**Kick-off: robotic tool changer with bracket for a spot welding gun**

A car body plant runs its own spot welding robots and pays for every stoppage. When a gun fails, fitters unbolt it by hand and the line waits. The plant wants each robot to leave its gun in a stand and fetch another. We will supply a pneumatic tool changer in two halves, with the bracket that carries the gun: 200 sets a year.

**Loads.** Rated payload 450 kg, for heavier tools later; static bending 3,300 N m; static torsion 2,800 N m. The tool must stay held if the air fails. Life is one million changes, among weld spatter and water.

**Size and mass.** At most 135 mm from robot flange to tool mounting face. The bodies stay within 340 mm diameter; connectors and fittings may project. Both halves and the bracket weigh at most 40 kg together.

**Accuracy.** The robot reaches the stand within 3 mm and pushes with up to 300 N. After a change the electrodes, 140 mm off the coupling's axis, must return within 0.25 mm.

**Services across the joint.** 400 V at 80 A with earth, never live when open; thirty 24 V signals; six air lines; two water circuits that shut when parted. Plant air is dry, 6 bar, 7 at most.

**Interfaces.** The robot flange is ISO 9409-1-160-6-M10. The gun weighs 70 kg, acting 370 mm beyond its first mounting hole. It mounts by two side faces 216 mm apart, each with four M10 threads and two 10 mm dowel holes. Two M6 threads under its base are free. Stands have upright 10 mm pins and hold the gun nose up by 14.5 degrees.

**Repair.** One plant fitter with hand tools should renew a worn part of the coupling in an hour.

**Cost.** Aim for 5,500 euros a set, without the gun. We are a small machining shop: 3,000 euros of dedicated tooling for the whole product, and one fitter to assemble it.

The designer's answer:

**What tries to open the joint**

Bending governs. The halves pry about the rim, so clamp force and rim radius hold them shut. I take discs of 300 mm. The nearest edge is the flat for the power connector, 145 mm from the axis. There, 3,300 N m needs 22.8 kN of total clamp, and a 450 kg tool hanging straight down adds 4.4 kN. I therefore want more than 27 kN after friction.

One central lock could do it, but at 6 bar its piston would be about 120 mm across. It would fill the centre, which I want for the 400 V contacts, far from the water. Three locks on a 200 mm circle leave a 100 mm centre bore free. Their cylinders are 70 mm, bored straight into the master body, and the circlip grooves reach radius 137.5, inside the rim.

**Getting 13 kN from a 70 mm piston**

Each piston gives 0.6 × π × 70²/4 = 2,310 N, and a spring behind it adds about 215 N. Clamped directly, that is far too little. So the piston drives a cam up inside a hollow post, and the cam pushes six 11 mm balls out under a ring in the tool half. The cam slopes at 15° and the balls meet the ring at 35° to the axis: 2,525/(tan 15° × tan 35°) = 13.5 kN a lock. I allow 9.5 kN after friction in the grease, an estimate to be tested. Three locks then hold 3 × 9.5 × 0.145 = 4.1 kN m. Rated bending plus the hanging payload asks for 3.9.

Between its tip and the locking slope the cam has a straight land. If air fails, the spring keeps the cam forward. Should the load force it back, the balls come to rest on the land, which gives them no axial push. The tool stays on, with about 0.2 mm of play.

The balls run in round tracks of 6 mm radius, so they bear on a hollow and not on a point. Even so I estimate 4.1 GPa at the ring under rated bending. Cam and ring are therefore 100Cr6 at 60 HRC, turned, hardened and ground, with the cam's tracks milled; the cage that forms the post is case-hardened 16MnCr5. The pull never passes through a thread or a circlip. The cage's flange bears under a 6 mm web in the master, and the ring's flange on a shoulder in the tool body. At 7 bar without friction a lock pulls 15.5 kN. Taken as a cantilever 9 mm long and 220 mm round, the web then bends at 15,500 × 9/(220 × 6²/6) = 106 MPa, well below the body's yield. Fatigue at its root, with an air drilling just beneath, has still to be worked out.

**Centring and torsion**

Three guide pins stand at radii of 75, 95 and 78 mm, unevenly spaced, so the halves fit one way only. Torsion puts 2,800/0.248 = 11.3 kN on each if they share it. The aluminium at a pin's mouth then sees about 200 MPa. 6061 leaves little margin there, so both bodies are 7075.

The tips enter their bushes with 5 mm to spare sideways. The pins are straight for their last 16 mm, so they have centred the halves before the collar round each post, at a gap of 14 mm, slides over the tool's ring with 0.5 mm of clearance. The play is 0.08 mm once the bushes are pressed in. At the electrodes that gives at most 0.04 + 0.04 × 140/75 = 0.11 mm either way.

Solid steel discs of this size would weigh 67 kg, and about two thirds of that is left after boring, so the bodies had to be aluminium anyway. They are sawn from bar, milled and anodised. Castings lose: common casting alloys yield near those 200 MPa, and their patterns would eat into the tooling budget.

**Air to three cylinders, power through the middle**

The cylinders must share lock air and unlock air. Drillings run from the rim through each cylinder to the centre bore, where two ring grooves in a plastic insert join them. The same insert carries the power contacts. A mould for it would take more than the whole tooling budget, so it is turned and milled from PBT-GF30 bar. The budget goes on the one moulded piece, the nitrile bushing that seals each air duct.

Plug-and-socket power pins would need close alignment and would wear at every change. I use sprung brass butt contacts, two a pole, each pressed with about 24 N by studs on the tool half. A longer earth pin in the middle makes first and breaks last. On opening, the signal probes part at 1 mm, power at 2.5 mm and earth at about 10 mm. Two pairs of probes close pilot loops for two contactors in series, so the supply drops before the power contacts part, provided the robot draws away slowly. Safety must not hang on that speed, so the robot's safety controller interlocks contactors and locks: it opens the unlock valve only when both contactors report open and a switch in the stand reports the gun parked, and lets the contactors close only while all three locks report locked. Without the switch, a stray command could drop the gun in mid-air. The field has 37 probes, which leaves 33 for signals.

Four bought valved couplings carry two water circuits. They accept 0.5 mm of offset, so they never guide the halves. Connectors, sensors, balls, seals, circlips and screws are bought too. Each lock has two sensors, because one stuck lock must not hide behind two good ones. They see a narrow rim on the piston: one says unlocked, the other locked, and neither reports if the cam runs out with no tool on.

**Bracket and parking**

A welded steel bracket would be heavier and need machining after welding. I bolt and dowel three 6061 plates instead: a 20 mm adapter and two 22 mm side plates that meet the gun's faces 216 mm apart. With the gun's weight acting 600 mm out, rated bending puts about 6.5 kN on the highest M10 screw at each side plate. At the side plates one dowel of each pair sits in a slot, so nothing is fitted by hand.

Two hooks, bent from S355 flat bar, and a rear leg, cut from 8 mm plate of the same steel and bent, drop over the stand's pins. The hooks are only 84 mm apart, between the side plates. The parked 90 kg act about 320 mm up and 0.74 of the way from the hooks to the leg. With a leg 40 mm wide to its end they would lie only 26 mm inside the feet, and 90 × 9.81 × 26/320 = 72 N from the side at that height would tip the gun. The leg therefore ends in a foot 200 mm wide. That makes it 26 + 0.74 × 80 = 85 mm, and 235 N. The end of the gun's arm stands 695 mm up, though, and there 90 × 9.81 × 85/695 = 108 N is enough.

**Wires and hoses**

Five 10 mm² wires run from the studs and earth socket through a covered channel in the tool disc, then in a 36 mm corrugated conduit to the gun's terminal box. The signal cable leaves through its own gland. Two hoses carry the gun's cooling water there and back, and one air duct feeds its valve. Leads from the rear sensors lie in a groove in the master's back.

**Assembly and service**

The balls go into each cage from inside, and a cap is pressed in. The cage enters from behind and its collar screws on from the front. Piston and cam follow, turned until the balls find their tracks; otherwise the lid stands proud and its circlip will not go in. Insert, wiring and centring boss come next, then pins, couplings and sensors. The tool half is wired and covered before it meets the bracket.

To renew a lock, the fitter takes the master off the robot, clamps the lid against about 175 N of spring, removes circlip, lid and piston, unscrews the collar and changes the cage with its balls as one unit. The matching ring comes out behind its own circlip once the tool disc is off the adapter.

**Check against the brief**

- Payload and bending: 4.1 kN m against 3.9 needed together; to be tested, since the margin is thin: it rests on the friction estimate, and pressure in the air and water lines also pushes the halves apart. If that leaves less than 3.9, the pistons must grow. The ring's contact pressure is the weak spot: 4.1 GPa is barely under the 4.2 allowed in ball bearings at rest, and 15.5 kN at 7 bar presses harder than rated bending's 10. The seat must fit the balls more closely, or the balls be larger.
- Torsion: about 260 MPa in each pin if all three share; the sharing is to be tested, as two alone could see 2,800/0.124 = 22.6 kN each, twice the stress. So is the adapter's joint to the disc, where the screws' friction must carry most of it: all of it takes 58 kN a screw at a friction of 0.15, so their grade must be set first.
- Air failure: the cams' lands hold the tool, though too loosely to weld; to be tested with the air vented.
- Height: met, 120 mm of 135. Body diameter: met, 300 mm of 340.
- Mass: about 34 kg of 40 estimated (master 14, tool half 9, bracket 11); to be weighed.
- Docking error: met, 5 mm for the robot's 3. Docking push: to be tested; the power contacts alone take about 100 N of the 300, and probes, bushings and water couplings must be added up. Electrode return: met with new pins and clean faces, 0.11 mm of 0.25; wear and dirt are to be tested, since the electrodes meet about 1 m out, where 0.04 mm under the rim uses up the rest.
- Signals, air lines and water circuits: met, with 33, six and two.
- Power: 40 A a contact; heating to be tested. The contact wells have no shutters, so safety when open rests on the pilot loops and the interlock, and spatter must be cleaned out. With the loops alone a quick retreat could part the contacts live; the interlock keeps the locks shut until the supply is off. It is to be tested on each robot before first use.
- A million changes: to be tested. The lock spring is highly stressed and is shot-peened for that reason.
- Spatter and water: not shown. Nothing seals the mating faces round the 400 V contacts, and the lock steels can rust; a face seal and rust protection must be added.
- Robot and gun interfaces: met, with six M10 on 160 mm and faces 216 mm apart. The stand's pins must be 84 mm apart at the hooks and 610 mm back to the leg, which the plant has yet to confirm. Parked, the weight lies an estimated 85 mm inside the feet sideways. More than about 235 N from the side 320 mm up, or 108 N at the end of the gun's arm, would still tip the gun onto someone, so the stand needs a catch that holds it, to be agreed with the plant. Whether the stand carries the rear foot out to its edges is still to be checked with the plant; if it doesn't, 72 N could be enough, or 33 N at the arm's end. Whether the stands have the switch that the interlock needs is to be checked with the plant too.
- One-hour repair: to be tested. Assembly by one fitter: his hours for 200 sets a year are not worked out yet.
- Cost: not costed; the set and the bushing's mould must be priced against 5,500 and 3,000 euros. Bar and plate stock, cylinders bored in the body, an insert that doubles as air manifold, and a bolted bracket all serve it.

design.py (build123d, millimetres) builds the pieces and their assembly, and ends with product, the parts list, where each made piece names the folder of its shop programs. Its other words: bodies: what moves as one, the first standing still; joins: how the copies of a body hold; joints: a tree, each at 0 in the pose drawn; after: joints that move first; loose: taken away before the rest moves; stops: copies that meet at the end of a range; followers: pushed along until they touch; springs: their two ends; cables: drawn only; order: each copy with the way it comes from, and how far; show: about six seconds of the product at work; stands: false if it is held, hung or bolted down; mounted: what a wall, door or bench holds; bends: pressed aside as the other moves; part_of: the larger machine; yearly: how many are made in a year; spec: the ratings, loads, sizes and flows of such a product; turn: leaves its place by turning; drives: what moves each axis; tools: tool points with their payload. Part 1 of 4:

FILE: design.py
"""Pneumatic robotic tool changer with three ball locks, and its bracket for a spot welding gun."""

import math
from collections import namedtuple

from build123d import *


# The pieces of both halves have their sizes as coupled: z = 0 is the mating plane, the master lies below it, the tool half above.
Thread = namedtuple("Thread", "d pitch core")
M2_5, M3, M4, M6 = Thread(2.5, 0.45, 2.05), Thread(3, 0.5, 2.5), Thread(4, 0.7, 3.3), Thread(6, 1, 5)
M10, M12 = Thread(10, 1.5, 8.5), Thread(12, 1.75, 10.2)
M8_FINE, M20_FINE, M32_FINE, M42_FINE = Thread(8, 1, 7), Thread(20, 1.5, 18.5), Thread(32, 1.5, 30.5), Thread(42, 1.5, 40.5)
G1_8, G3_8 = Thread(9.728, 0.907, 8.8), Thread(16.66, 1.337, 15.25)  # ISO 228 pipe threads
DRILL_POINT, JIG_POINT = 140, 118  # of the carbide drills, and of the drills used in jigs
LEAD = 0.5  # lead-in at the mouths of bores
BREAK = 0.3  # the edges of discs and plates that a hand meets are broken by so much
PRESS, PIN_PRESS, SLIP = 0.05, 0.04, 0.05  # interference of the seats of 20 to 25 and of the guide pins; play of the flanges' pilots
REAM_STOCK, REAM_RUNOUT = 0.2, 1
DOWEL_FLOAT = 0.4  # in its slot a dowel has a pilot's play across, and so much each way along

# Both discs
DISC_D, MASTER_T, TOOL_T, DISC_CHAMFER = 300, 70, 50, 1.5
DISC_R = DISC_D / 2
LOCK_R, LOCK_ANGLES = 100, (270, 30, 150)
PINS = ((75, 210), (95, 330), (78, 102))  # radius and angle; uneven, so that the halves mate one way only
BOLT_R, SLOT_ANGLES = 80, (0, 60, 120, 180, 240, 300)  # on the robot's side ISO 9409-1-160-6-M10
SLOT_FROM, SLOT_TO, SLOT_W = 69.5, 88.5, 19
M10_CLEAR, M12_CLEAR = 11, 13  # round holes in the slots' floors, so that the heads bear all round
MASTER_SLOT_DEPTH, TOOL_SLOT_DEPTH = 30, 14
TOOL_SCREW_ANGLES = (60, 120, 240, 300)  # the tool's flange is the changer's own pattern: four M12 on that circle, the same pilot, two dowels
TOOL_DOWELS, TOOL_DOWEL_D, TOOL_DOWEL_DEPTH, TOOL_DOWEL_L = ((80, 0), (95, 180)), 12, 16, 30
PILOT_D, DOWEL_D, DOWEL_ANGLE, DOWEL_DEPTH = 100, 10, 90, 11  # ISO 9409-1-160 pilot and dowel
AIR_R, AIR_ANGLES = 123, (0, 180, 192, 228, 240, 300)
WATER_R, WATER_ANGLES = 117.5, (60, 80, 100, 120)
STUD_R, STUD_ANGLES = 33, (330, 60, 150, 240)  # the master's contacts are clocked to meet the studs
SIGNAL_R, SIGNAL_ANGLE = 102.5, 210
POWER_ANGLE, POWER_FLAT = 330, 145
PORT_SPOT_D, PORT_SPOT_DEPTH, PORT_TAP = 30, 1.5, 12

# Master body
SIGNAL_FLAT = 148
MASTER_PORT_Z = -35
MASTER_DUCT_D, MASTER_DUCT_DEPTH = 8, 39
MASTER_WATER_SPOT, MASTER_WATER_TAP, MASTER_WATER_DEPTH = 3, 19, 43
WATER_SEAT_D = 34
CYLINDER_D, WEB_T, CAGE_PILOT_D = 70, 6, 43
ENTRY_D, ENTRY_END = 71, -38.5  # keeps the piston's seal off the cross holes on its way in
RECESS_D, RECESS_W, WIRE_RECESS_W, RAMP_ANGLE = 101, 9, 16, 30  # the same for the seals of the galleries, which ride over a ramp at each end
LID_D, LID_MOUTH_D, LID_TOP, LID_BOTTOM = 72, 73, -58.5, -65  # the wider mouth lets a lead-in be cut behind the circlip's groove
LID_GROOVE_D, LID_GROOVE_W = 75, 2.65  # DIN 472, 72 x 2.5
UNLOCK_Z, LOCK_Z = -11, -50
LOCK_SPOT_D, LOCK_SPOT_DEPTH, LOCK_TAP = 16, 1, 10
INSERT_D, INSERT_LIP = 98, 1.5  # with the wells' mouths, 8 of creepage to the studs
SENSOR_SPLAY, SENSOR_SEAT, SENSOR_Z = 28, 43, (-54, -44)  # two at each lock: the first says unlocked, the second locked
RACE_R, RACE_W, RACE_DEPTH, RACE_ANGLES, RACE_END, RACE_HOLE_D = 143, 6, 6, (22, 194), 128, 12  # a groove in the back takes their leads to the signal socket
POCKET_W, POCKET_DEPTH, POCKET_CORNER, LAND_RELIEF = 28, 35, 4.5, 5
SIGNAL_PLUG_Z, SIGNAL_BORE_D, SIGNAL_BORE_DEPTH, SIGNAL_SCREW_PITCH, SIGNAL_SCREW_TAP = -43, 25, 80, 31.75, 8  # MIL-DTL-26482 shell 22; the bore runs on to hold the wires' slack
SIGNAL_CUTOUT_D, SIGNAL_CUTOUT_DEPTH = 30.5, 11
POWER_PLUG_Z, POWER_BORE_D, POWER_BORE_DEPTH, POWER_SCREW_PITCH, POWER_SCREW_TAP = -35, 58, 38, 55.6, 10  # MIL-DTL-5015 shell 40
EARTH_STUD_AT, EARTH_STUD_TAP = (15, -14), 12  # in the floor behind the power socket
WIRE_Z, WIRE_WAY_D, WIRE_WAY_SIDE = -32.5, 15, 15.5
WIRE_SLEEVE_D, WIRE_SLEEVE_BORE, WIRE_SLEEVE_HEAD_D, WIRE_SLEEVE_FROM = 13, 10.5, 15, 45  # its bore lets the wire follow the contact

# Tool body
RELIEF_R, RELIEF_FROM, RELIEF_TO, RELIEF_RUNOUT = 146, 50, 130, 12
TOOL_PORT_Z, TOOL_WATER_PORT_Z, GLAND_Z, CONDUIT_Z = 25, 32, 30, 25
TOOL_DUCT_D, TOOL_DUCT_DEPTH = 11, 30
TOOL_WATER_SPOT, TOOL_WATER_TAP, TOOL_WATER_DEPTH = 9, 23, 40
FEED_ANGLE, FEED_TAP = 180, 9  # the duct that feeds the gun leaves at the back
SOCKET_D, SOCKET_DEPTH = 70, 26
RING_D, RING_FLANGE_D, RING_SHOULDER, RING_BACK = 49, 62, 34, 45.5
RING_GROOVE_D, RING_GROOVE_W = 65, 2.15  # DIN 472, 62 x 2
WIRING_FLOOR, CHANNEL_W, CHANNEL_END, CHANNEL_CORNER = 22, 48, 126, 10.5
ROOM_W, ROOM_CORNER = 78, 22  # the wiring room is a square with a stud in each corner
COVER_Z, COVER_T, COVER_PLAY, COVER_LEDGE, COVER_SCREW_TAP = 40, 2, 0.2, 4.5, 8  # its cover leaves the pilot free for a spigot of 8
COVER_HOLES = ((-31.5, -31.5), (-31.5, 31.5), (125.5, -23.5), (125.5, 23.5))  # along the channel and across it
GUARD_D, GUARD_R = 22, PINS[1][0]  # a boss in the channel keeps the guide pin off the wires
CONDUIT_TAP, CONDUIT_DEPTH, GLAND_TAP, GLAND_WAY_DEPTH = 14, 33, 10, 34
SLEEVE_D, SLEEVE_SEAT, SLEEVE_NECK_D, SLEEVE_TOP, SLEEVE_BRIM, SLEEVE_END = 31, 12, 20, 3, 6, 26  # step and neck each give 8 of creepage
TERMINAL_TOP, TERMINAL_PLAY, KEYWAY_L = 29, 0.2, 17  # the terminal plate overlaps the sleeves and keys the studs
EARTH_HEAD_D, EARTH_HEAD_SEAT, EARTH_SOCKET_D, EARTH_TOP = 24, 5, 22, 2

# Ball lock
BALL_D, BALL_Z, BALL_COUNT = 11, 18, 6
BALL_IN, BALL_LAND, BALL_WEDGED, BALL_OUT = 12.35, 15.9, 16.15, 16.55  # radius of the balls' centres: drawn in, on the fail-safe land, locked, and with no tool on
BALL_HOLE_D, BALL_HOLE_DROP, BALL_HOLE_END = 11.2, 0.08, 10.8  # the loaded ball runs along the top of its hole, in line with the mouth
BALL_MOUTH_D, BALL_MOUTH_R = 10.85, 17.65  # the narrowed mouth is reamed: it keeps the ball in, and leaves it play with no tool on
NOSE_D, NOSE_TIP_D, NOSE_TAPER_Z, NOSE_TOP, CAP_TOP, CAP_SPIGOT = 35.8, 32, 26, 39, 42, 5
CAGE_BORE, CAGE_FLANGE_D, CAGE_FLANGE_T = 25, 60, 4
CAGE_HOLD_D, CAGE_HOLD_R, CAGE_HOLD_ANGLES = 5, 25.5, (0, 90, 180, 270)  # a pin spanner holds the cage here while its collar is tightened
CAGE_THREAD = (1.5, 8.5)
CAGE_RELIEF_D, CAGE_RELIEF_Z, CAGE_SEAL_Z, ROD_SEAL_Z = 39.6, -1, -3.5, -6
COLLAR_D, COLLAR_BORE, COLLAR_H, COLLAR_FLOOR, COLLAR_FLANGE_D, COLLAR_FLANGE_T = 56, 50, 24, 9, 64, 2
SPANNER_HOLE_D, SPANNER_HOLE_Z, SPANNER_HOLE_DEPTH, SPANNER_ANGLES = 4, 5, 4, (0, 90, 180, 270)
CAM_D, CAM_TIP_D, CAM_TOP, CAM_FOOT, CAM_TAP = 24.95, 16, 20, -26, 19
TRACK_D, TRACK_LAND, CAM_ANGLE = 12, (14, 10.1), 15  # each ball runs in a round track that nearly fits it
STROKE, LOCKED = 13, 8.9  # the balls are on the land from 6.5 to 8 and wedge at 8.9, with 1 to spare for tolerance and wear
PISTON_D, PISTON_BOSS_D, PISTON_TOP, PISTON_CROWN, PISTON_UNDER, PISTON_EDGE = 69.85, 50, -23, -26, -36, -38
SKIRT_D, SKIRT_BORE, SKIRT_END, PISTON_SEAL_Z = 69.6, 60, -54.6, -32
FLAG_W, WAIST_D = 2.2, 64  # the sensors see only this rim of the skirt, across 0.4: unlocked near the lid, locked from the land to past the wedge, and neither with no tool on
CAM_SEAL_D, CAM_SEAL_DEPTH, CAM_SCREW_HOLE = 17, 1.2, 11
LID_BOSS_D, LID_BOSS_BORE, LID_BOSS_DEPTH, LID_SEAL_Z, LID_PLAY = 32, 18, 13, -61.7, 0.1
SAFETY_SPRING = dict(wire=3.5, outer=42, active_coils=2.5, free_length=52, fitted_length=PISTON_UNDER - LID_TOP)  # shot-peened; 220 N keep the land under the balls if air fails
RING_FACE, RING_BORE, RING_FLOOR, RING_PLAY = 10, 36.1, 43, 0.06
RING_FLOOR_R, COVE_R, COVE_ROOT_D = 0.8, 1, 48.2
SEAT_R, SEAT_ANGLE, SEAT_D, SEAT_END = 9, 35, 44.4, 25  # the balls' seat is hollow like a bearing's race, and meets them at this angle to the axis
GROOVE_W, GROOVE_DEPTH = 2.6, 1.65  # for O-rings of 2 mm cord
PISTON_GROOVE_W, PISTON_GROOVE_D = 3.6, 65  # for the O-ring of 3 mm cord

# Guide pins
PIN_D, PIN_H, PIN_STRAIGHT, PIN_TIP_D = 14.9, 48, 16, 9.5  # 0.08 of play is left once the bush is pressed in: enough for the holes' places and 15 K between the halves
PIN_SHANK_D, PIN_SHANK_L = 15, 22  # no shoulder notches the pin: it stands on the floor of its hole
BUSH_D, BUSH_BORE, BUSH_L, PIN_CLEAR_D = 20, 15, 18, 16

# Power contacts
INSULATOR_PLAY, INSULATOR_END, INSULATOR_FLOOR, INSULATOR_CAVITY_D = 0.2, -60, -27, 88
GALLERY_W, GALLERY_D, GALLERY_SEALS = 8, 96, (-4.3, -18.5, -43, -57)  # the galleries link the three cylinders
WELL_D, WELL_DEPTH, WELL_MOUTH_D, WELL_MOUTH, STEM_HOLE_D = 22, 24, 25, 3, 12
CONTACT_D, CONTACT_TOP, CONTACT_UNDER, CONTACT_NECK_D, CONTACT_TRAVEL = 21.7, -9.5, -13, 13, 3
STEM_D, STEM_END, CLIP_GROOVE_D, CLIP_GROOVE_W, CLIP_T = 11.85, -40.5, 8, 1.05, 1  # DIN 6799, 8
CONTACT_SPRING = dict(wire=1.2, outer=17, active_coils=3, free_length=24, fitted_length=WELL_DEPTH + CONTACT_UNDER)
CLAMP_HOLE_D, CLAMP_HOLE_AT, CLAMP_TAP, CLAMP_DRILL = 5, 8.5, 9, 12  # wire clamp in the end of each of the master's contacts
FERRULE_D, FERRULE_BORE, FERRULE_L = 4.9, 4.5, 12  # DIN 46228-1, 10 mm2: the set screw bears on it, and not on the strands
STUD_D, STUD_TIP_D, STUD_H = 21, 18, 12
TAIL_D, TAIL_FLATS, TAIL_END, TAIL_TAP = 12, 10, 29.2, 10  # the lug is screwed to the tail's end, so no plastic lies in the joint
EARTH_PIN_D, EARTH_PIN_H = 15, 30
EARTH_MOUTH_D, EARTH_MOUTH_END, EARTH_BORE, EARTH_BORE_END = 18, 16.5, 15.6, 31  # the pin is free in the mouth until the guide pins have centred the halves
EARTH_BODY_END, EARTH_RELIEF_D, EARTH_RELIEF_W, EARTH_POST_END = 32.5, 4.6, 1.5, 39.5
BAND_D, BAND_BORE, BAND_Z = 16.2, 14.6, (19, 25)
BOSS_H, BOSS_WALL, BOSS_PLAY, BOSS_FLANGE_D, BOSS_FLANGE_T, BOSS_SEAT_D, BOSS_SEAT = 8, 5, 0.1, 120, 3.8, 120.4, 4
BOSS_SCREW_R, BOSS_SCREW_ANGLES, BOSS_SCREW_TAP, M3_CLEAR, M3_SINK_D = 55, (90, 210, 330), 8, 3.4, 6.9

# Signal contacts and air bushings
PROBE_PITCH, PROBE_ROW_PITCH, PROBE_ROWS = 4, 3.9, (7, 8, 7, 8, 7)
PROBE_D, PROBE_BARB, PROBE_TAIL, PAD_D, PAD_H = 2, 0.08, 11, 3, 0.5
PLUNGER_D, PLUNGER_TOP, PLUNGER_FOOT, PLUNGER_TRAVEL = 1.3, 2.5, -2, 1.5  # the pad presses it in by 1
FIELD_LONG, FIELD_SHORT, FIELD_HIGH, FIELD_MARGIN = 18, 13.5, 7.8, 4.7  # a hexagon of these half sizes, grown by the margin
FIELD_ROOM, FIELD_ROOM_DEPTH, FIELD_WAY_D = (32, 21, 3.5), 22, 20
BLOCK_T, BLOCK_PLAY, TOOL_BLOCK_SINK = 6, 0.1, 2
BLOCK_SCREW_X, BLOCK_SCREW_TAP, M2_5_CLEAR, M2_5_HEAD_BORE, M2_5_HEAD_DEPTH = 18.6, 6, 2.9, 5, 2.7
BUSHING_D, BUSHING_SEAT, BUSHING_PROUD, BUSHING_LIP_D = 18, 7, 1.3, 15  # squeezed by 16% when coupled
BEAD_GROOVE_D, BEAD_GROOVE_W = 20, 2  # the bushing's bead snaps in here

# Bracket, in the gun's frame: y runs from the mating plane along the gun, z is the gun's up
ADAPTER_W, ADAPTER_H, ADAPTER_T, ADAPTER_SPIGOT = 260, 192, 20, 6
PLATE_T, PLATE_CHAMFER = 22, 1
PLATE_X, PLATE_Y = ADAPTER_W / 2 - PLATE_T, TOOL_T + ADAPTER_T
PLATE_OUTLINE = ((PLATE_Y, -ADAPTER_H / 2, 0), (150, -ADAPTER_H / 2, 20), (345, -46, 20), (548, -46, 10), (548, 11, 3), (472, 11, 11), (440, 44, 5),
                 (345, 44, 20), (298, 57, 20), (157, 57, 12), (157, ADAPTER_H / 2, 10), (PLATE_Y, ADAPTER_H / 2, 0))  # y, z, corner radius
PLATE_END_SCREWS, PLATE_END_TAP, PLATE_END_DOWELS, PLATE_DOWEL_DEPTH = (-60, 0, 60), 24, (-30, 30), 15
GUN_SCREW_Z, GUN_SCREWS, GUN_DOWELS, LIFT_HOLE, LIFT_HOLE_D = -11, (232, 418, 453, 488), (385, 523), (441, 15), 26
M10_HEAD_BORE, M10_HEAD_DEPTH = 17.5, 11
NAME_PLATE = ((ADAPTER_W / 2, ADAPTER_W / 2 + 1), (353, 424), (3, 41))
BAR_T, BAR_BEND, BAR_HOLE_D = 8, 10, 6.6
FOOT_HOLE_D, FOOT_HOLE_AT = 10.5, 16  # a plumb hole in each foot drops over a 10 mm pin of the parking stand
HOOK_W, HOOK_X, HOOK_TOP, HOOK_SCREWS = 25, 42, -38, (-50, -86)
HOOK_LEGS, HOOK_BENDS = (145, 19, 87), (45, 30)  # straight lengths, and the bends between them
LEG_W, LEG_START, LEG_SCREWS = 40, 527, (539, 574)  # on the middle plane, under the weight of the gun
LEG_LEGS, LEG_BENDS = (62, 114.5, 32), (90, 104.5)
LEG_FOOT = 28, 200  # length and width of its end: wide against tipping sideways, and clear of the bend

# Welding gun: boxes are (x, y, z) spans in the gun's frame
GUN_HALF, RAM_Z, RAM_STROKE = 65, 140, 60
GUN_X = (-GUN_HALF, GUN_HALF)
CARRIER = (GUN_X, (322, 623), (-98, 64))
CARRIER_PADS = ((-PLATE_X, PLATE_X), (370, 538), (-30, 8))
ANCHOR_BAR = ((-PLATE_X, PLATE_X), (217, 247), (-26, 4))
ANCHOR_POST = ((-14, 14), (232, 282), (4, 52))
EQUALISER_PLATE = (GUN_X, (312, 322), (-10, 64))
EQUALISER_COVER = ((-GUN_HALF, 50), (312, 373), (64, 66))
EQUALISER_BOLTS = ((-34, 42), (34, 42))
SADDLE_SIDE = ((373, 64), (612, 64), (612, 162), (588, 162), (552, 171), (515, 103), (373, 96))
SADDLE_BED, SADDLE_CHEEK, SADDLE_WALL_Y = 88, 12, (588, 612)
SADDLE_WALL = ((GUN_HALF, 64), (GUN_HALF, 189), (4, 191), (-39, 213), (-72, 206), (-98, 196), (-98, 170), (-GUN_HALF, 140), (-GUN_HALF, 64))
SADDLE_NOSE = (GUN_X, (612, 634), (95, 152))
CAP_HALF, CAP_CORNER, BARREL_Y, REAR_CAP_T, FRONT_CAP_T, BARREL_D, BARREL_BORE = 52, 7, (367, 522), 20, 34, 100, 92
CYLINDER_PLATE, STROKE_SENSOR = ((52, 52.6), (349, 361), (108, 146)), ((-66, -52), (335, 365), (108, 136))
TIE_ROD_D, TIE_ROD_AT = 10, 41
RAM_D, RAM_PISTON_Y = 32, (369, 395)
HOLDER = ((-22, 22), (683, 717), (108, 153))
ELECTRODE_D, ELECTRODE_TIP = 18, 990
GUIDE_SIDE = ((634, 82), (700, 82), (706, 45), (772, 45), (792, 82), (865, 82), (865, 162), (841, 162), (841, 101), (634, 101))
GUIDE_HALF, GUIDE_BUSH_D, GUIDE_BUSH_Y = 22, 36, (831, 841)
STAY_AT, STAY_D, STAY_Y, STAY_BUSH_D, STAY_BUSH_Y = (-78, 186), 14, 400, 28, 556
SHUNT_X, SHUNT_CENTRE, SHUNT_R, SHUNT_DROOP = 90, (619, 48), 35, 10
SHUNT_ROPES, SHUNT_ROPE_D = (8, 5), 5.6
CLAMP_X = (68, 112)
UPPER_TERMINAL = ((CLAMP_X, (698, 742), (53, 83)), ((GUIDE_HALF + 1, CLAMP_X[1]), (706, 758), (35, 53)))
RAM_LINK = (((-45, 45), (698, 730), (24, 44)), ((-45, -GUIDE_HALF - 1), (683, 717), (24, 153)), ((-45, HOLDER[0][0]), *HOLDER[1:]))  # under the guide and up to the holder
LOWER_TERMINAL = ((CLAMP_X, (641, 685), (-1, 27)), (CLAMP_X, (649, 685), (-51, -1)), ((32, 84), (649, 685), (-70, -30)))
SECONDARY_STRAP = (((32, 62), (625, 649), (-70, -30)), ((32, 62), (625, 643), (-172, -70)))
SECONDARY_PADS = (((34, 58), (600, 625), (-168, -146)), ((-18, 18), (600, 625), (-123, -104)))  # the transformer's poles: one to the shunt, one to the arm
SECONDARY_SHIELD = ((-30, 64), (623, 625), (-172, -30))  # insulates both from the frame
TERMINAL_BOLTS = ((79, 729, 83), (101, 729, 83), (79, 669, 27), (101, 669, 27))
ARM_HALF = 22
ARM_SIDE = ((625, -40), (770, -40), (868, -178), (1090, -178), (1130, -140), (1130, 165), (1190, 165), (1190, -155), (1110, -232), (830, -232), (776, -125), (625, -125))
TRANSFORMER = (GUN_X, (400, 600), (-202, -98))
TRANSFORMER_FRAMES, FRAME_T = (400, 623), (61, 23)
FRAME_HOLES = (((-183, 10), (-160, 4), (-130, 6)), ((-183, 10), (-132, 4), (-107, 8)))  # z and diameter, in the sides of each frame
TRANSFORMER_PLATE = ((GUN_HALF, GUN_HALF + 0.6), (406, 463), (-185, -100))
TRANSFORMER_BASE = (GUN_X, (360, 623), (-246, -202))
BASE_SLOT, BASE_CAP = ((GUN_HALF - 10, GUN_HALF), (429, 509), (-206, -202)), (54, 623, -224)
COVER_SCREWS = (((GUN_HALF, 336, 54), (1, 0, 0)), ((42, 279, -187), (0, -1, 0)), ((22, 718, 72), (1, 0, 0)))
WATER_INLETS, WATER_INLET_Y, WATER_INLET_Z = (8, -28), 305, -224
BASE_SCREWS = (((GUN_HALF, 473, -225), (1, 0, 0)), ((42, 360, -225), (0, -1, 0)))
TERMINAL_BOX = ((-56, 56), (285, 339), (-196, -98))
TERMINAL_DUCT = ((44, 70), (112, 300), (-108, -60))
TERMINAL_LID = ((-56, 58), (279, 285), (-196, -112))
VALVE = ((-28, 62), (382, 490), (-283, -246))
VALVE_PLATE = ((62, 62.6), (401, 454), (-268, -250))
VALVE_PORTS, VALVE_PORT_Y, VALVE_PORT_Z = (50, 22, -6), (300, 412), -295
AIR_ELBOWS = ((24, 357), (0, 545), (-28, 357))
WATER_ELBOWS = (((112, 716, 44), (1, 0, 0)), ((112, 746, 44), (1, 0, 0)), ((84, 663, -59), (1, 0, 0)))
ELBOW_RISE, AIR_REACH, WATER_REACH, HOSE_D, WATER_HOSE_D = 16, 56, 44, 17, 14
STRAPS = (((0, 272, 203), (0, 1, 0.5), 31), ((0, 200, 60), (0, 0.1, 1), 29), ((20, 152, -200), (0, 0.1, 1), 30), ((86, 676, -164), (0.25, 0.45, 1), 23))  # centre, axis, radius
HOSE_COLLAR_L, STRAP_D, TIE_D = 7, 15, 2.5
CONDUIT_D, CONDUIT_WALL, CONDUIT_PITCH, CONDUIT_RIB = 36, 0.8, 5, 1.8
CONDUIT_FITTING_D, CONDUIT_FITTING_L, CONDUIT_FITTING_BORE, CONDUIT_SOCKET = 45, 46, 27, 8
CONDUIT_INLET, CONDUIT_INLET_WAY, INLET_DEPTH = (62, 135, -118), (5, 1, -6), 26
CONDUIT_BOW, CONDUIT_EASE = (252, 102, -232), (68, 62)  # one smooth bow, nowhere tighter than R55

MASTER_SPIN, GUN_PITCH, GUN_ORIGIN, TOOL_CLOCKING = 45, 14.5, (9, 167, 237), 60
MASTER = Location((0, 0, MASTER_T + BOSS_H), (0, 0, MASTER_SPIN))
GUN = Location(GUN_ORIGIN, (GUN_PITCH, 0, 0))
TOOL = GUN * Rot(-90, 0, 0) * Rot(0, 0, TOOL_CLOCKING)

UP, DOWN = (Align.CENTER, Align.CENTER, Align.MIN), (Align.CENTER, Align.CENTER, Align.MAX)
FLIP = Rot(180, 0, 0)


# ---------------------------------------------------------------- places and features

def polar(r, angle, z=0):
    return r * math.cos(math.radians(angle)), r * math.sin(math.radians(angle)), z


def rim(angle, z, r=DISC_R):
    """A place on a rim: z points outward, y along the discs' axis."""
    return Location(Plane(polar(r, angle, z), x_dir=polar(1, angle + 90), z_dir=polar(1, angle)))


def facing(point, way):
    return Location(Plane(point, z_dir=way))


def on_face(r, angles, z=0):
    return [Pos(*polar(r, a, z)) for a in angles]


def square(pitch):
    return [(u * pitch / 2, v * pitch / 2) for u, v in ((-1, -1), (1, -1), (1, 1), (-1, 1))]


def point_length(d, angle=DRILL_POINT):
    return d / 2 / math.tan(math.radians(angle / 2))


def turned(profile, mode=Mode.ADD):
    """Revolves (radius, z) corners about z."""
    with BuildSketch(Plane.XZ) as half:
        Polygon(*profile, align=None)
    revolve(half.sketch, Axis.Z, mode=mode)


def hole(places, *steps, lead=0, point=180):
    """A stepped hole of (diameter, depth) below each place."""
    r = steps[0][0] / 2
    profile, top = [(0, 0), (r + lead, 0)], -lead
    for d, depth in steps:
        profile += [(d / 2, top), (d / 2, -depth)]
        top = -depth
    profile.append((0, top - round(point_length(steps[-1][0], point), 9)))
    with BuildPart(mode=Mode.PRIVATE) as cutter:
        turned(list(dict.fromkeys(profile)))
    add([place * cutter.part for place in places], mode=Mode.SUBTRACT)


def tapped(places, thread, tap, point=DRILL_POINT):
    hole(places, (thread.d, tap), (thread.core, tap_drill_depth(thread, tap)), point=point)


def tap_drill_depth(thread, tap):
    return tap + math.ceil(3 * thread.pitch)


def reamed(places, d, depth):
    hole(places, (d, depth), (d - REAM_STOCK, depth + REAM_RUNOUT), lead=LEAD, point=DRILL_POINT)


def ring(outside, inside, z0, z1):
    return [(inside / 2, z0), (outside / 2, z0), (outside / 2, z1), (inside / 2, z1)]


def groove(z, bottom_d, mouth_d, width=GROOVE_W):
    turned(ring(max(bottom_d, mouth_d), min(bottom_d, mouth_d), z - width / 2, z + width / 2), Mode.SUBTRACT)


def hexagon(flats, z0, z1, mode=Mode.ADD):
    with BuildSketch(Plane.XY.offset(z0)) as section:
        RegularPolygon(flats / 2, 6, major_radius=False)
    extrude(section.sketch, z1 - z0, mode=mode)


def block(spans, mode=Mode.ADD):
    with Locations(tuple(sum(s) / 2 for s in spans)):
        Box(*(b - a for a, b in spans), mode=mode)


def rod(d, start, end, mode=Mode.ADD):
    way = Vector(end) - Vector(start)
    with Locations(facing(start, way)):
        Cylinder(d / 2, way.length, align=UP, mode=mode)


def slab(outline, x0, x1, mode=Mode.ADD):
    """Extrudes (y, z) corners from x0 to x1."""
    with BuildSketch(Plane.YZ.offset(x0)) as side:
        Polygon(*outline, align=None)
    extrude(side.sketch, x1 - x0, dir=(1, 0, 0), mode=mode)


def revolved(profile):
    with BuildPart() as piece:
        turned(profile)
    return piece.part


PROBES = [((k - (n - 1) / 2) * PROBE_PITCH, (row - 2) * PROBE_ROW_PITCH) for row, n in enumerate(PROBE_ROWS) for k in range(n)]
FIELD = Location(polar(SIGNAL_R, SIGNAL_ANGLE), (0, 0, SIGNAL_ANGLE + 90))
FRONT_LOCK = Pos(*polar(LOCK_R, LOCK_ANGLES[0]))
SENSOR_ANGLES = (LOCK_ANGLES[0] - SENSOR_SPLAY, LOCK_ANGLES[0] + SENSOR_SPLAY)
POCKETS = [Rot(0, 0, a - LOCK_ANGLES[0]) * FRONT_LOCK * Rot(0, 0, splay) for a in LOCK_ANGLES for splay in SENSOR_ANGLES]
SENSORS = [pocket * rim(0, z, SENSOR_SEAT) for pocket, z in zip(POCKETS, SENSOR_Z * len(LOCK_ANGLES))]
RACE_HOLE = Pos(*polar(RACE_END, SIGNAL_ANGLE, -MASTER_T)) * FLIP
BLOCK_HOLES = [Pos(side * BLOCK_SCREW_X, 0) for side in (-1, 1)]
CHANNEL = Rot(0, 0, POWER_ANGLE)
WIRE_AIMS = (0, -36, 24, 36, -28)  # of the four contacts and the earth, from the way to the connector
LUG_AIMS = (0, -36, 40, 36, -28)
CONTACT_SEATS, STUD_SEATS = ([p * Rot(0, 0, POWER_ANGLE + aim) for p, aim in zip([*on_face(STUD_R, STUD_ANGLES), Pos()], aims)] for aims in (WIRE_AIMS, LUG_AIMS))
COVER_TAPS = [CHANNEL * Pos(*p, COVER_Z) for p in COVER_HOLES]
SIGNAL_PLUG, POWER_PLUG = rim(SIGNAL_ANGLE, SIGNAL_PLUG_Z, SIGNAL_FLAT), rim(POWER_ANGLE, POWER_PLUG_Z, POWER_FLAT)
PIN_PLACES = [Pos(*polar(*p)) for p in PINS]
EARTH_STUD = POWER_PLUG * Pos(*EARTH_STUD_AT, -POWER_BORE_DEPTH) * Rot(0, 0, 180)
BOSS_SCREWS = [p * FLIP for p in on_face(BOSS_SCREW_R, BOSS_SCREW_ANGLES, BOSS_SEAT - MASTER_T)]
BOSS_SINKS = [p * Pos(0, 0, BOSS_FLANGE_T) for p in BOSS_SCREWS]
TOOL_PORT_FACE = {**{a: DISC_R - PORT_SPOT_DEPTH for a in (*AIR_ANGLES, SIGNAL_ANGLE)}, **{a: RELIEF_R - PORT_SPOT_DEPTH for a in WATER_ANGLES}}


def field_outline(margin=FIELD_MARGIN):
    long, short, high = FIELD_LONG, FIELD_SHORT, FIELD_HIGH
    with BuildSketch() as field:
        Polygon((long, 0), (short, high), (-short, high), (-long, 0), (-short, -high), (short, -high), align=None)
        offset(amount=margin)
    return field.sketch


def field_room():
    with BuildSketch() as room:
        RectangleRounded(*FIELD_ROOM)
    return room.sketch


def race_outline():
    """The groove of the rear sensors' leads: round the rim, then straight to the hole under the signal socket."""
    start, end = RACE_ANGLES
    knee, foot = Vector(polar(RACE_R, end)), Vector(polar(RACE_END, SIGNAL_ANGLE))
    with BuildSketch() as race:
        SlotArc(Edge.make_circle(RACE_R, start_angle=start, end_angle=end), RACE_W)
        SlotCenterPoint((knee + foot) / 2, foot, RACE_W)
    return race.sketch


def slot_outline():
    with BuildSketch() as slot:
        with Locations(((SLOT_FROM + SLOT_TO) / 2, 0)):
            SlotCenterToCenter(SLOT_TO - SLOT_FROM, SLOT_W)
    return slot.sketch


def disc_outline(flats, relief=False):
    with BuildSketch() as disc:
        Circle(DISC_R)
        for r, angle in flats:
            with Locations(Location(polar(r + 10, angle), (0, 0, angle))):
                Rectangle(20, DISC_R, mode=Mode.SUBTRACT)
        if relief:
            with BuildLine():
                middle = RELIEF_R + RELIEF_RUNOUT
                CenterArc((0, 0), middle, RELIEF_FROM, RELIEF_TO - RELIEF_FROM)
                offset(amount=RELIEF_RUNOUT)
            make_face(mode=Mode.SUBTRACT)
    return disc.sketch


def master_outline():
    return disc_outline([(POWER_FLAT, POWER_ANGLE), (SIGNAL_FLAT, SIGNAL_ANGLE)])


def tool_outline():
    return disc_outline([(POWER_FLAT, POWER_ANGLE)], relief=True)


def pocket_outline():
    """A sensor pocket, along x from the lock's axis."""
    with BuildSketch() as pocket:
        with Locations((SENSOR_SEAT + 20, 0)):
            RectangleRounded(40, POCKET_W, POCKET_CORNER)
    return pocket.sketch


def channel_outline(end=CHANNEL_END):
    with BuildSketch() as channel:
        with Locations((end / 2, 0)):
            RectangleRounded(end, CHANNEL_W, CHANNEL_CORNER)
    return channel.sketch


def guarded(outline):
    with BuildSketch() as channel:
        add(outline)
        with Locations((GUARD_R, 0)):
            Circle(GUARD_D / 2, mode=Mode.SUBTRACT)
    return channel.sketch


def cover_seat(play=0):
    """The ledge along the channel."""
    with BuildSketch() as seat:
        with Locations((CHANNEL_END / 2, 0)):
            RectangleRounded(CHANNEL_END + 2 * (COVER_LEDGE - play), CHANNEL_W + 2 * (COVER_LEDGE - play), 6.5 - play)
    return seat.sketch


def room_outline(play=0):
    with BuildSketch() as room:
        RectangleRounded(ROOM_W - 2 * play, ROOM_W - 2 * play, ROOM_CORNER - play, rotation=45)
    return room.sketch


def sunk(outline, places, z0, z1):
    """Pockets of that outline, between two heights."""
    extrude([(Pos(0, 0, z0) * place * outline).face() for place in places], z1 - z0, dir=(0, 0, 1), mode=Mode.SUBTRACT)


def dowel_slot(d):
    with BuildSketch() as slot:
        SlotCenterToCenter(2 * DOWEL_FLOAT, d + SLIP)
    return slot.sketch


def slotted(places, d, depth):
    """A dowel's slot below each place, along its x, with a lead-in."""
    with BuildPart(mode=Mode.PRIVATE) as cutter:
        extrude(dowel_slot(d), -depth)
        extrude(dowel_slot(d + 2 * LEAD), -LEAD, taper=45)
    add([place * cutter.part for place in places], mode=Mode.SUBTRACT)


def disc_blank(outline, z0, z1):
    """The round edge is chamfered, and the chamfer runs out at the flats."""
    c = DISC_CHAMFER
    turned([(0, z0), (DISC_R - c, z0), (DISC_R, z0 + c), (DISC_R, z1 - c), (DISC_R - c, z1), (0, z1)])
    with BuildSketch(Plane.XY.offset(z0)) as waste:
        Circle(DISC_R)
        add(outline, mode=Mode.SUBTRACT)
    extrude(waste.sketch, z1 - z0, mode=Mode.SUBTRACT)


def rim_port(angle, z, face, end, thread=G3_8, tap=PORT_TAP, spot=PORT_SPOT_D):
    """A spot-faced port, drilled in to the radius end."""
    over = DISC_R - face
    hole([rim(angle, z)], (spot, over), (thread.d, over + tap), (thread.core, DISC_R - end), point=DRILL_POINT)


# ---------------------------------------------------------------- master half

SLOTS = [Rot(0, 0, a) for a in SLOT_ANGLES]
GALLERY_END = PILOT_D / 2 - 1
RECESSES = ((UNLOCK_Z, RECESS_W), (WIRE_Z, WIRE_RECESS_W), (LOCK_Z, RECESS_W))
RAMP_L = (RECESS_D - PILOT_D) / 2 / math.tan(math.radians(RAMP_ANGLE))


def make_master_body():
    back = lambda places: [Pos(0, 0, -MASTER_T) * p * FLIP for p in places]
    with BuildPart() as body:
        disc_blank(master_outline(), -MASTER_T, 0)
        # cylinders, with the seats of lid, circlip and cage
        hole(back(on_face(LOCK_R, LOCK_ANGLES)), (LID_MOUTH_D, MASTER_T + LID_BOTTOM), lead=LEAD)
        hole([p * FLIP for p in on_face(LOCK_R, LOCK_ANGLES, LID_BOTTOM)], (LID_D, LID_TOP - LID_BOTTOM), (ENTRY_D, ENTRY_END - LID_BOTTOM), lead=LEAD)
        hole([p * FLIP for p in on_face(LOCK_R, LOCK_ANGLES, ENTRY_END)], (CYLINDER_D, -WEB_T - ENTRY_END), lead=LEAD)
        hole([p * FLIP for p in on_face(LOCK_R, LOCK_ANGLES, -WEB_T)], (CAGE_PILOT_D, WEB_T), lead=LEAD)
        with Locations(*on_face(LOCK_R, LOCK_ANGLES, LID_BOTTOM)):
            Cylinder(LID_GROOVE_D / 2, LID_GROOVE_W, align=DOWN, mode=Mode.SUBTRACT)
        # centre bore and the robot's flange
        hole(back([Pos()]), (BOSS_SEAT_D, BOSS_SEAT))
        hole([Pos(0, 0, BOSS_SEAT - MASTER_T) * FLIP], (PILOT_D, MASTER_T - BOSS_SEAT - INSERT_LIP), (INSERT_D, MASTER_T), lead=LEAD)
        tapped(BOSS_SCREWS, M3, BOSS_SCREW_TAP)
        for z, width in RECESSES:
            low, high = z - width / 2, z + width / 2
            turned([(PILOT_D / 2, low - RAMP_L), (RECESS_D / 2, low), (RECESS_D / 2, high), (PILOT_D / 2, high + RAMP_L)], Mode.SUBTRACT)
        reamed(back(on_face(BOLT_R, [DOWEL_ANGLE])), DOWEL_D, DOWEL_DEPTH)
        sunk(slot_outline(), SLOTS, -MASTER_SLOT_DEPTH, 0)
        hole(on_face(BOLT_R, SLOT_ANGLES), (M10_CLEAR, MASTER_T))
        hole(PIN_PLACES, (PIN_SHANK_D, PIN_SHANK_L), lead=LEAD)
        # lock and unlock drillings, through each cylinder to the galleries
        for angle in LOCK_ANGLES:
            for z in (UNLOCK_Z, LOCK_Z):
                rim_port(angle, z, DISC_R - LOCK_SPOT_DEPTH, GALLERY_END, G1_8, LOCK_TAP, LOCK_SPOT_D)
        # sensor pockets, and the way of the rear sensors' leads
        sunk(pocket_outline(), POCKETS, -MASTER_T, POCKET_DEPTH - MASTER_T)
        block(((-POCKET_W, POCKET_W), (-DISC_R, -LOCK_R - SENSOR_SEAT), (-MASTER_T, LAND_RELIEF - MASTER_T)), Mode.SUBTRACT)
        hole(SENSORS, (M8_FINE.d, SENSOR_SEAT - CYLINDER_D / 2 + 2))
        sunk(race_outline(), [Pos()], -MASTER_T, RACE_DEPTH - MASTER_T)
        hole([RACE_HOLE], (RACE_HOLE_D, MASTER_T + SIGNAL_PLUG_Z), point=DRILL_POINT)
        # air and water ducts
        hole(on_face(AIR_R, AIR_ANGLES), (BUSHING_D, BUSHING_SEAT), (MASTER_DUCT_D, MASTER_DUCT_DEPTH), lead=LEAD, point=DRILL_POINT)
        hole(on_face(AIR_R, AIR_ANGLES, BEAD_GROOVE_W - BUSHING_SEAT), (BEAD_GROOVE_D, BEAD_GROOVE_W))
        hole(on_face(WATER_R, WATER_ANGLES), (WATER_SEAT_D, MASTER_WATER_SPOT), (M20_FINE.d, MASTER_WATER_TAP), (M20_FINE.core, MASTER_WATER_DEPTH), point=DRILL_POINT)
        for r, angles in ((AIR_R, AIR_ANGLES), (WATER_R, WATER_ANGLES)):
            for angle in angles:
                rim_port(angle, MASTER_PORT_Z, DISC_R - PORT_SPOT_DEPTH, r)
        # signal field and its socket
        sunk(field_outline(), [FIELD], -BLOCK_T, 0)
        sunk(field_room(), [FIELD], -FIELD_ROOM_DEPTH, 0)
        tapped([FIELD * p * Pos(0, 0, -BLOCK_T) for p in BLOCK_HOLES], M2_5, BLOCK_SCREW_TAP)
        hole([FIELD], (FIELD_WAY_D, -SIGNAL_PLUG_Z), point=DRILL_POINT)
        hole([SIGNAL_PLUG], (SIGNAL_CUTOUT_D, SIGNAL_CUTOUT_DEPTH), (SIGNAL_BORE_D, SIGNAL_BORE_DEPTH), point=DRILL_POINT)
        tapped([SIGNAL_PLUG * Pos(*p) for p in square(SIGNAL_SCREW_PITCH)], M3, SIGNAL_SCREW_TAP)
        # power socket and the ways of its wires
        hole([POWER_PLUG], (POWER_BORE_D, POWER_BORE_DEPTH))
        tapped([POWER_PLUG * Pos(*p) for p in square(POWER_SCREW_PITCH)], M4, POWER_SCREW_TAP)
        tapped([EARTH_STUD], M6, EARTH_STUD_TAP)
        wire_ways(POWER_FLAT)
    return body.part


def wire_way_holes(r):
    """From that radius: the middle way, the two outer ones, and their depths."""
    mouth, wall = rim(POWER_ANGLE, WIRE_Z, r), r - INSULATOR_CAVITY_D / 2
    return mouth, [mouth * Pos(side * WIRE_WAY_SIDE, 0) for side in (-1, 1)], wall + 1, wall + 7


def wire_ways(r):
    middle, outer, middle_depth, outer_depth = wire_way_holes(r)
    hole([middle], (WIRE_SLEEVE_D, middle_depth))
    hole(outer, (WIRE_WAY_D, outer_depth))


def cage_profile(stock=0):
    """Outside and bore; stock is left on the faces that are ground."""
    foot, nose, pilot, (t0, t1) = -WEB_T - CAGE_FLANGE_T, NOSE_D / 2, CAGE_PILOT_D / 2 - 0.02, CAGE_THREAD
    outside = [(NOSE_TIP_D / 2, NOSE_TOP), (nose, NOSE_TAPER_Z), (nose, t1), (M42_FINE.d / 2 - 1, t1), (M42_FINE.d / 2, t1 - 1), (M42_FINE.d / 2, CAGE_RELIEF_Z),
               (pilot - 0.3, CAGE_RELIEF_Z), (pilot, CAGE_RELIEF_Z - 0.3), (pilot, -WEB_T), (CAGE_FLANGE_D / 2, -WEB_T), (CAGE_FLANGE_D / 2, foot)]
    r = CAGE_BORE / 2
    return outside, [(r + LEAD, NOSE_TOP), (r - stock, NOSE_TOP - LEAD - stock), (r - stock, foot + LEAD + stock), (r + LEAD, foot)]


def solid_of(outside, inside=None):
    """Both run from the top down."""
    return outside + (inside[::-1] if inside else [(0, outside[-1][1]), (0, outside[0][1])])


BALL_ANGLES = [k * 360 / BALL_COUNT for k in range(BALL_COUNT)]
CAGE_HOLDS = [p * FLIP for p in on_face(CAGE_HOLD_R, CAGE_HOLD_ANGLES, -WEB_T - CAGE_FLANGE_T)]


def make_ball_cage():
    with BuildPart() as cage:
        turned(solid_of(*cage_profile()))
        turned(ring(M42_FINE.d + 1, CAGE_RELIEF_D, CAGE_RELIEF_Z, CAGE_THREAD[0]), Mode.SUBTRACT)
        groove(CAGE_SEAL_Z, CAGE_PILOT_D - 2 * GROOVE_DEPTH, CAGE_PILOT_D)
        groove(ROD_SEAL_Z, CAGE_BORE + 2 * GROOVE_DEPTH, CAGE_BORE - 1)
        hole([rim(a, BALL_Z, NOSE_D / 2) for a in BALL_ANGLES], (BALL_MOUTH_D, NOSE_D / 2 - BALL_HOLE_END))
        hole([rim(a, BALL_Z - BALL_HOLE_DROP, BALL_MOUTH_R) for a in BALL_ANGLES], (BALL_HOLE_D, BALL_MOUTH_R - BALL_HOLE_END))
        hole(CAGE_HOLDS, (CAGE_HOLD_D, CAGE_FLANGE_T))
    return cage.part


def cap_profile():
    r, spigot, foot = NOSE_TIP_D / 2 - 0.2, (CAGE_BORE + PRESS) / 2, NOSE_TOP - CAP_SPIGOT
    return [(r - 1, CAP_TOP), (r, CAP_TOP - 1), (r, NOSE_TOP), (spigot, NOSE_TOP), (spigot, foot + LEAD), (spigot - LEAD, foot)]


def make_cage_cap():
    return revolved(solid_of(cap_profile()))


def collar_profile(thread_d=M42_FINE.d):
    r, flange = COLLAR_D / 2, COLLAR_FLANGE_D / 2
    return ([(r - LEAD, COLLAR_H), (r, COLLAR_H - LEAD), (r, COLLAR_FLANGE_T), (flange - LEAD, COLLAR_FLANGE_T), (flange, COLLAR_FLANGE_T - LEAD), (flange, 0)],
            [(COLLAR_BORE / 2 + LEAD, COLLAR_H), (COLLAR_BORE / 2, COLLAR_H - LEAD), (COLLAR_BORE / 2, COLLAR_FLOOR), (thread_d / 2, COLLAR_FLOOR), (thread_d / 2, 0)])


def make_collar():
    """The ring nut of the cage, whose flange takes the lock's load; it also shields the balls."""
    with BuildPart() as collar:
        turned(solid_of(*collar_profile()))
        hole([rim(a, SPANNER_HOLE_Z, COLLAR_D / 2) for a in SPANNER_ANGLES], (SPANNER_HOLE_D, SPANNER_HOLE_DEPTH), point=JIG_POINT)
    return collar.part


def cam_profile():
    """The shank is the piston rod. Even when unlocked, the ridges between its tracks stand between the balls and keep it clocked."""
    tip, shank = CAM_TIP_D / 2, CAM_D / 2
    return [(tip, CAM_TOP), (shank, CAM_TOP + tip - shank), (shank, CAM_FOOT + LEAD), (shank - LEAD, CAM_FOOT)]


def track_path():
    """(radius, z) of a track's axis. From the tip: clear of the ball, a lead-in of 45 degrees, the fail-safe land, the locking ramp, and the overtravel."""
    tip, land, out = (r + (TRACK_D - BALL_D) / 2 for r in (BALL_IN, BALL_LAND, BALL_OUT))
    start, end = TRACK_LAND
    return [(tip, CAM_TOP + 1), (tip, start + land - tip), (land, start), (land, end), (out, end - (out - land) / math.tan(math.radians(CAM_ANGLE))), (out, BALL_Z - STROKE - 0.5)]


def make_cam():
    path = [(r, 0, z) for r, z in track_path()]
    with BuildPart() as track:
        for start, end in zip(path, path[1:]):
            rod(TRACK_D, start, end)
        with Locations(*path[1::2]):  # the hollow corners and the end
            Sphere(TRACK_D / 2, rotation=(90, 0, 0))
    with BuildPart() as cam:
        turned(solid_of(cam_profile()))
        with PolarLocations(0, BALL_COUNT):
            add(track.part, mode=Mode.SUBTRACT)
        tapped([Pos(0, 0, CAM_FOOT) * FLIP], M10, CAM_TAP)
    return cam.part


def piston_profile():
    r, seat, seal = PISTON_D / 2, CAGE_BORE / 2, CAM_FOOT - CAM_SEAL_DEPTH
    return ([(PISTON_BOSS_D / 2, PISTON_TOP), (PISTON_BOSS_D / 2, PISTON_CROWN), (r - 1, PISTON_CROWN), (r, PISTON_CROWN - 1), (r, PISTON_EDGE + LEAD), (SKIRT_D / 2, PISTON_EDGE), (SKIRT_D / 2, SKIRT_END)],
            [(seat + LEAD, PISTON_TOP), (seat, PISTON_TOP - LEAD), (seat, CAM_FOOT), (CAM_SEAL_D / 2, CAM_FOOT), (CAM_SEAL_D / 2, seal), (CAM_SCREW_HOLE / 2, seal),
             (CAM_SCREW_HOLE / 2, PISTON_UNDER), (SKIRT_BORE / 2, PISTON_UNDER), (SKIRT_BORE / 2, SKIRT_END)])


def make_piston():
    with BuildPart() as piston:
        turned(solid_of(*piston_profile()))
        groove(PISTON_SEAL_Z, PISTON_GROOVE_D, CYLINDER_D, PISTON_GROOVE_W)
        turned(ring(CYLINDER_D, WAIST_D, SKIRT_END + FLAG_W, PISTON_EDGE), Mode.SUBTRACT)
    return piston.part


def lid_profile():
    r, boss = (LID_D - LID_PLAY) / 2, LID_BOSS_D / 2
    return [(boss - 1, PISTON_UNDER), (boss, PISTON_UNDER - 1), (boss, LID_TOP), (r - 0.3, LID_TOP), (r, LID_TOP - 0.3), (r, LID_BOTTOM)]

def make_cylinder_lid():
    """Its boss guides the safety spring and stops the piston."""
    with BuildPart() as lid:
        turned(solid_of(lid_profile()))
        groove(LID_SEAL_Z, LID_D - 2 * GROOVE_DEPTH, LID_D)
        hole([Pos(0, 0, PISTON_UNDER)], (LID_BOSS_BORE, LID_BOSS_DEPTH))
    return lid.part


def make_spring(size):
    return revolved(ring(size["outer"], size["outer"] - 2 * size["wire"], 0, size["fitted_length"]))


def make_safety_spring():
    return make_spring(SAFETY_SPRING)


def make_contact_spring():
    return make_spring(CONTACT_SPRING)


def pin_profile():
    shank, tip = (PIN_SHANK_D + PIN_PRESS) / 2, PIN_TIP_D / 2
    return [(tip - 1.5, PIN_H), (tip, PIN_H - 1.5), (PIN_D / 2, PIN_STRAIGHT), (PIN_D / 2, 0), (shank, -1), (shank, 1 - PIN_SHANK_L), (shank - LEAD, -PIN_SHANK_L)]


def make_guide_pin():
    return revolved(solid_of(pin_profile()))


def insulator_profile():
    r, top = (PILOT_D - INSULATOR_PLAY) / 2, (INSERT_D - INSULATOR_PLAY) / 2
    return [(top - LEAD, 0), (top, -LEAD), (top, -INSERT_LIP), (r - 0.3, -INSERT_LIP), (r, -INSERT_LIP - 0.3), (r, INSULATOR_END)]


def make_centre_insulator():
    """Carries the power contacts; two galleries round it share the lock and unlock air among the cylinders."""
    with BuildPart() as insulator:
        turned(solid_of(insulator_profile()))
        hole([Pos(0, 0, INSULATOR_END) * FLIP], (INSULATOR_CAVITY_D, INSULATOR_FLOOR - INSULATOR_END))
        for z in GALLERY_SEALS:
            groove(z, PILOT_D - 2 * GROOVE_DEPTH, PILOT_D)
        for z in (UNLOCK_Z, LOCK_Z):
            groove(z, GALLERY_D, PILOT_D, GALLERY_W)
        hole(on_face(STUD_R, STUD_ANGLES), (WELL_MOUTH_D, WELL_MOUTH), (WELL_D, WELL_DEPTH), (STEM_HOLE_D, -INSULATOR_FLOOR))
        hole([Pos()], (STEM_HOLE_D, -INSULATOR_FLOOR))
        wire_ways(PILOT_D / 2)
    return insulator.part


def wire_sleeve_profile():
    r, head, bore = WIRE_SLEEVE_D / 2 - 0.05, WIRE_SLEEVE_HEAD_D / 2, WIRE_SLEEVE_BORE / 2
    neck, length = (POWER_FLAT - depth - WIRE_SLEEVE_FROM for depth in (POWER_BORE_DEPTH, POWER_REAR + 0.3))
    return [(head, length), (head, neck), (r, neck), (r, LEAD), (r - LEAD, 0)], [(bore, length), (bore, 0)]


def make_wire_sleeve():
    """Lines the middle wire way and keys the insulator to the body; the power socket shuts its head in."""
    return revolved(solid_of(*wire_sleeve_profile()))


def boss_profile():
    r, pilot, flange, seat, foot = (PILOT_D - BOSS_PLAY) / 2, (PILOT_D - SLIP) / 2, BOSS_FLANGE_D / 2, BOSS_SEAT - MASTER_T, -MASTER_T - BOSS_H
    return [(r - LEAD, INSULATOR_END), (r, INSULATOR_END - LEAD), (r, seat), (flange, seat), (flange, seat - BOSS_FLANGE_T), (pilot, seat - BOSS_FLANGE_T), (pilot, foot + 1), (pilot - 1, foot)]


def make_centring_boss():
    """The cover of the wiring room; it holds the insulator and centres the master in the robot's flange."""
    with BuildPart() as boss:
        turned(solid_of(boss_profile()))
        hole([Pos(0, 0, INSULATOR_END)], (INSULATOR_CAVITY_D, MASTER_T + BOSS_H + INSULATOR_END - BOSS_WALL))
        hole(BOSS_SINKS, (M3_CLEAR, BOSS_FLANGE_T), lead=(M3_SINK_D - M3_CLEAR) / 2)
    return boss.part


def clamp_mouth(end, r):
    return end * Pos(r, 0, -CLAMP_HOLE_AT) * Rot(0, 90, 0)


def wire_clamp(end):
    """A cross hole for the wire and the thread of its set screw, below the end face."""
    hole([end], (M6.d, CLAMP_TAP), (M6.core, CLAMP_DRILL), point=JIG_POINT)
    hole([clamp_mouth(end, STEM_D)], (CLAMP_HOLE_D, 2 * STEM_D))


def stem():
    return [(STEM_D / 2, STEM_END + LEAD), (STEM_D / 2 - LEAD, STEM_END)]


def contact_profile():
    r, stop = CONTACT_D / 2, CONTACT_TRAVEL - WELL_DEPTH
    return [(r - LEAD, CONTACT_TOP), (r, CONTACT_TOP - LEAD), (r, CONTACT_UNDER), (CONTACT_NECK_D / 2, CONTACT_UNDER), (CONTACT_NECK_D / 2, stop), (STEM_D / 2, stop), *stem()]


def earth_pin_profile():
    r = EARTH_PIN_D / 2
    return [(r - 1, EARTH_PIN_H), (r, EARTH_PIN_H - 2), (r, 0), (STEM_D / 2, 0), *stem()]


def clipped_contact(profile):
    with BuildPart() as contact:
        turned(solid_of(profile))
        groove(INSULATOR_FLOOR - CLIP_GROOVE_W / 2, CLIP_GROOVE_D, STEM_HOLE_D, CLIP_GROOVE_W)
        wire_clamp(Pos(0, 0, STEM_END) * FLIP)
    return contact.part


def make_power_contact():
    return clipped_contact(contact_profile())


def make_earth_pin():
    """Longer than the studs, so that earth makes first and breaks last."""
    return clipped_contact(earth_pin_profile())


def make_signal_block():
    with BuildPart() as signal:
        extrude(field_outline(FIELD_MARGIN - BLOCK_PLAY), -BLOCK_T)
        hole([Pos(*p) for p in PROBES], (PROBE_D, BLOCK_T))
        hole(BLOCK_HOLES, (M2_5_HEAD_BORE, M2_5_HEAD_DEPTH), (M2_5_CLEAR, BLOCK_T))
    return signal.part


def bushing_profile():
    r, bead, bore, neck = BUSHING_D / 2 + 0.2, BEAD_GROOVE_D / 2 - 0.2, MASTER_DUCT_D / 2, BEAD_GROOVE_W - BUSHING_SEAT
    return [(bore, -BUSHING_SEAT), (bead - 1, -BUSHING_SEAT), (bead, 1 - BUSHING_SEAT), (bead, neck - 0.3), (r, neck), (r, -1), (BUSHING_LIP_D / 2, BUSHING_PROUD), (bore + 2, BUSHING_PROUD), (bore, -1)]


def make_air_bushing():
    return revolved(bushing_profile())
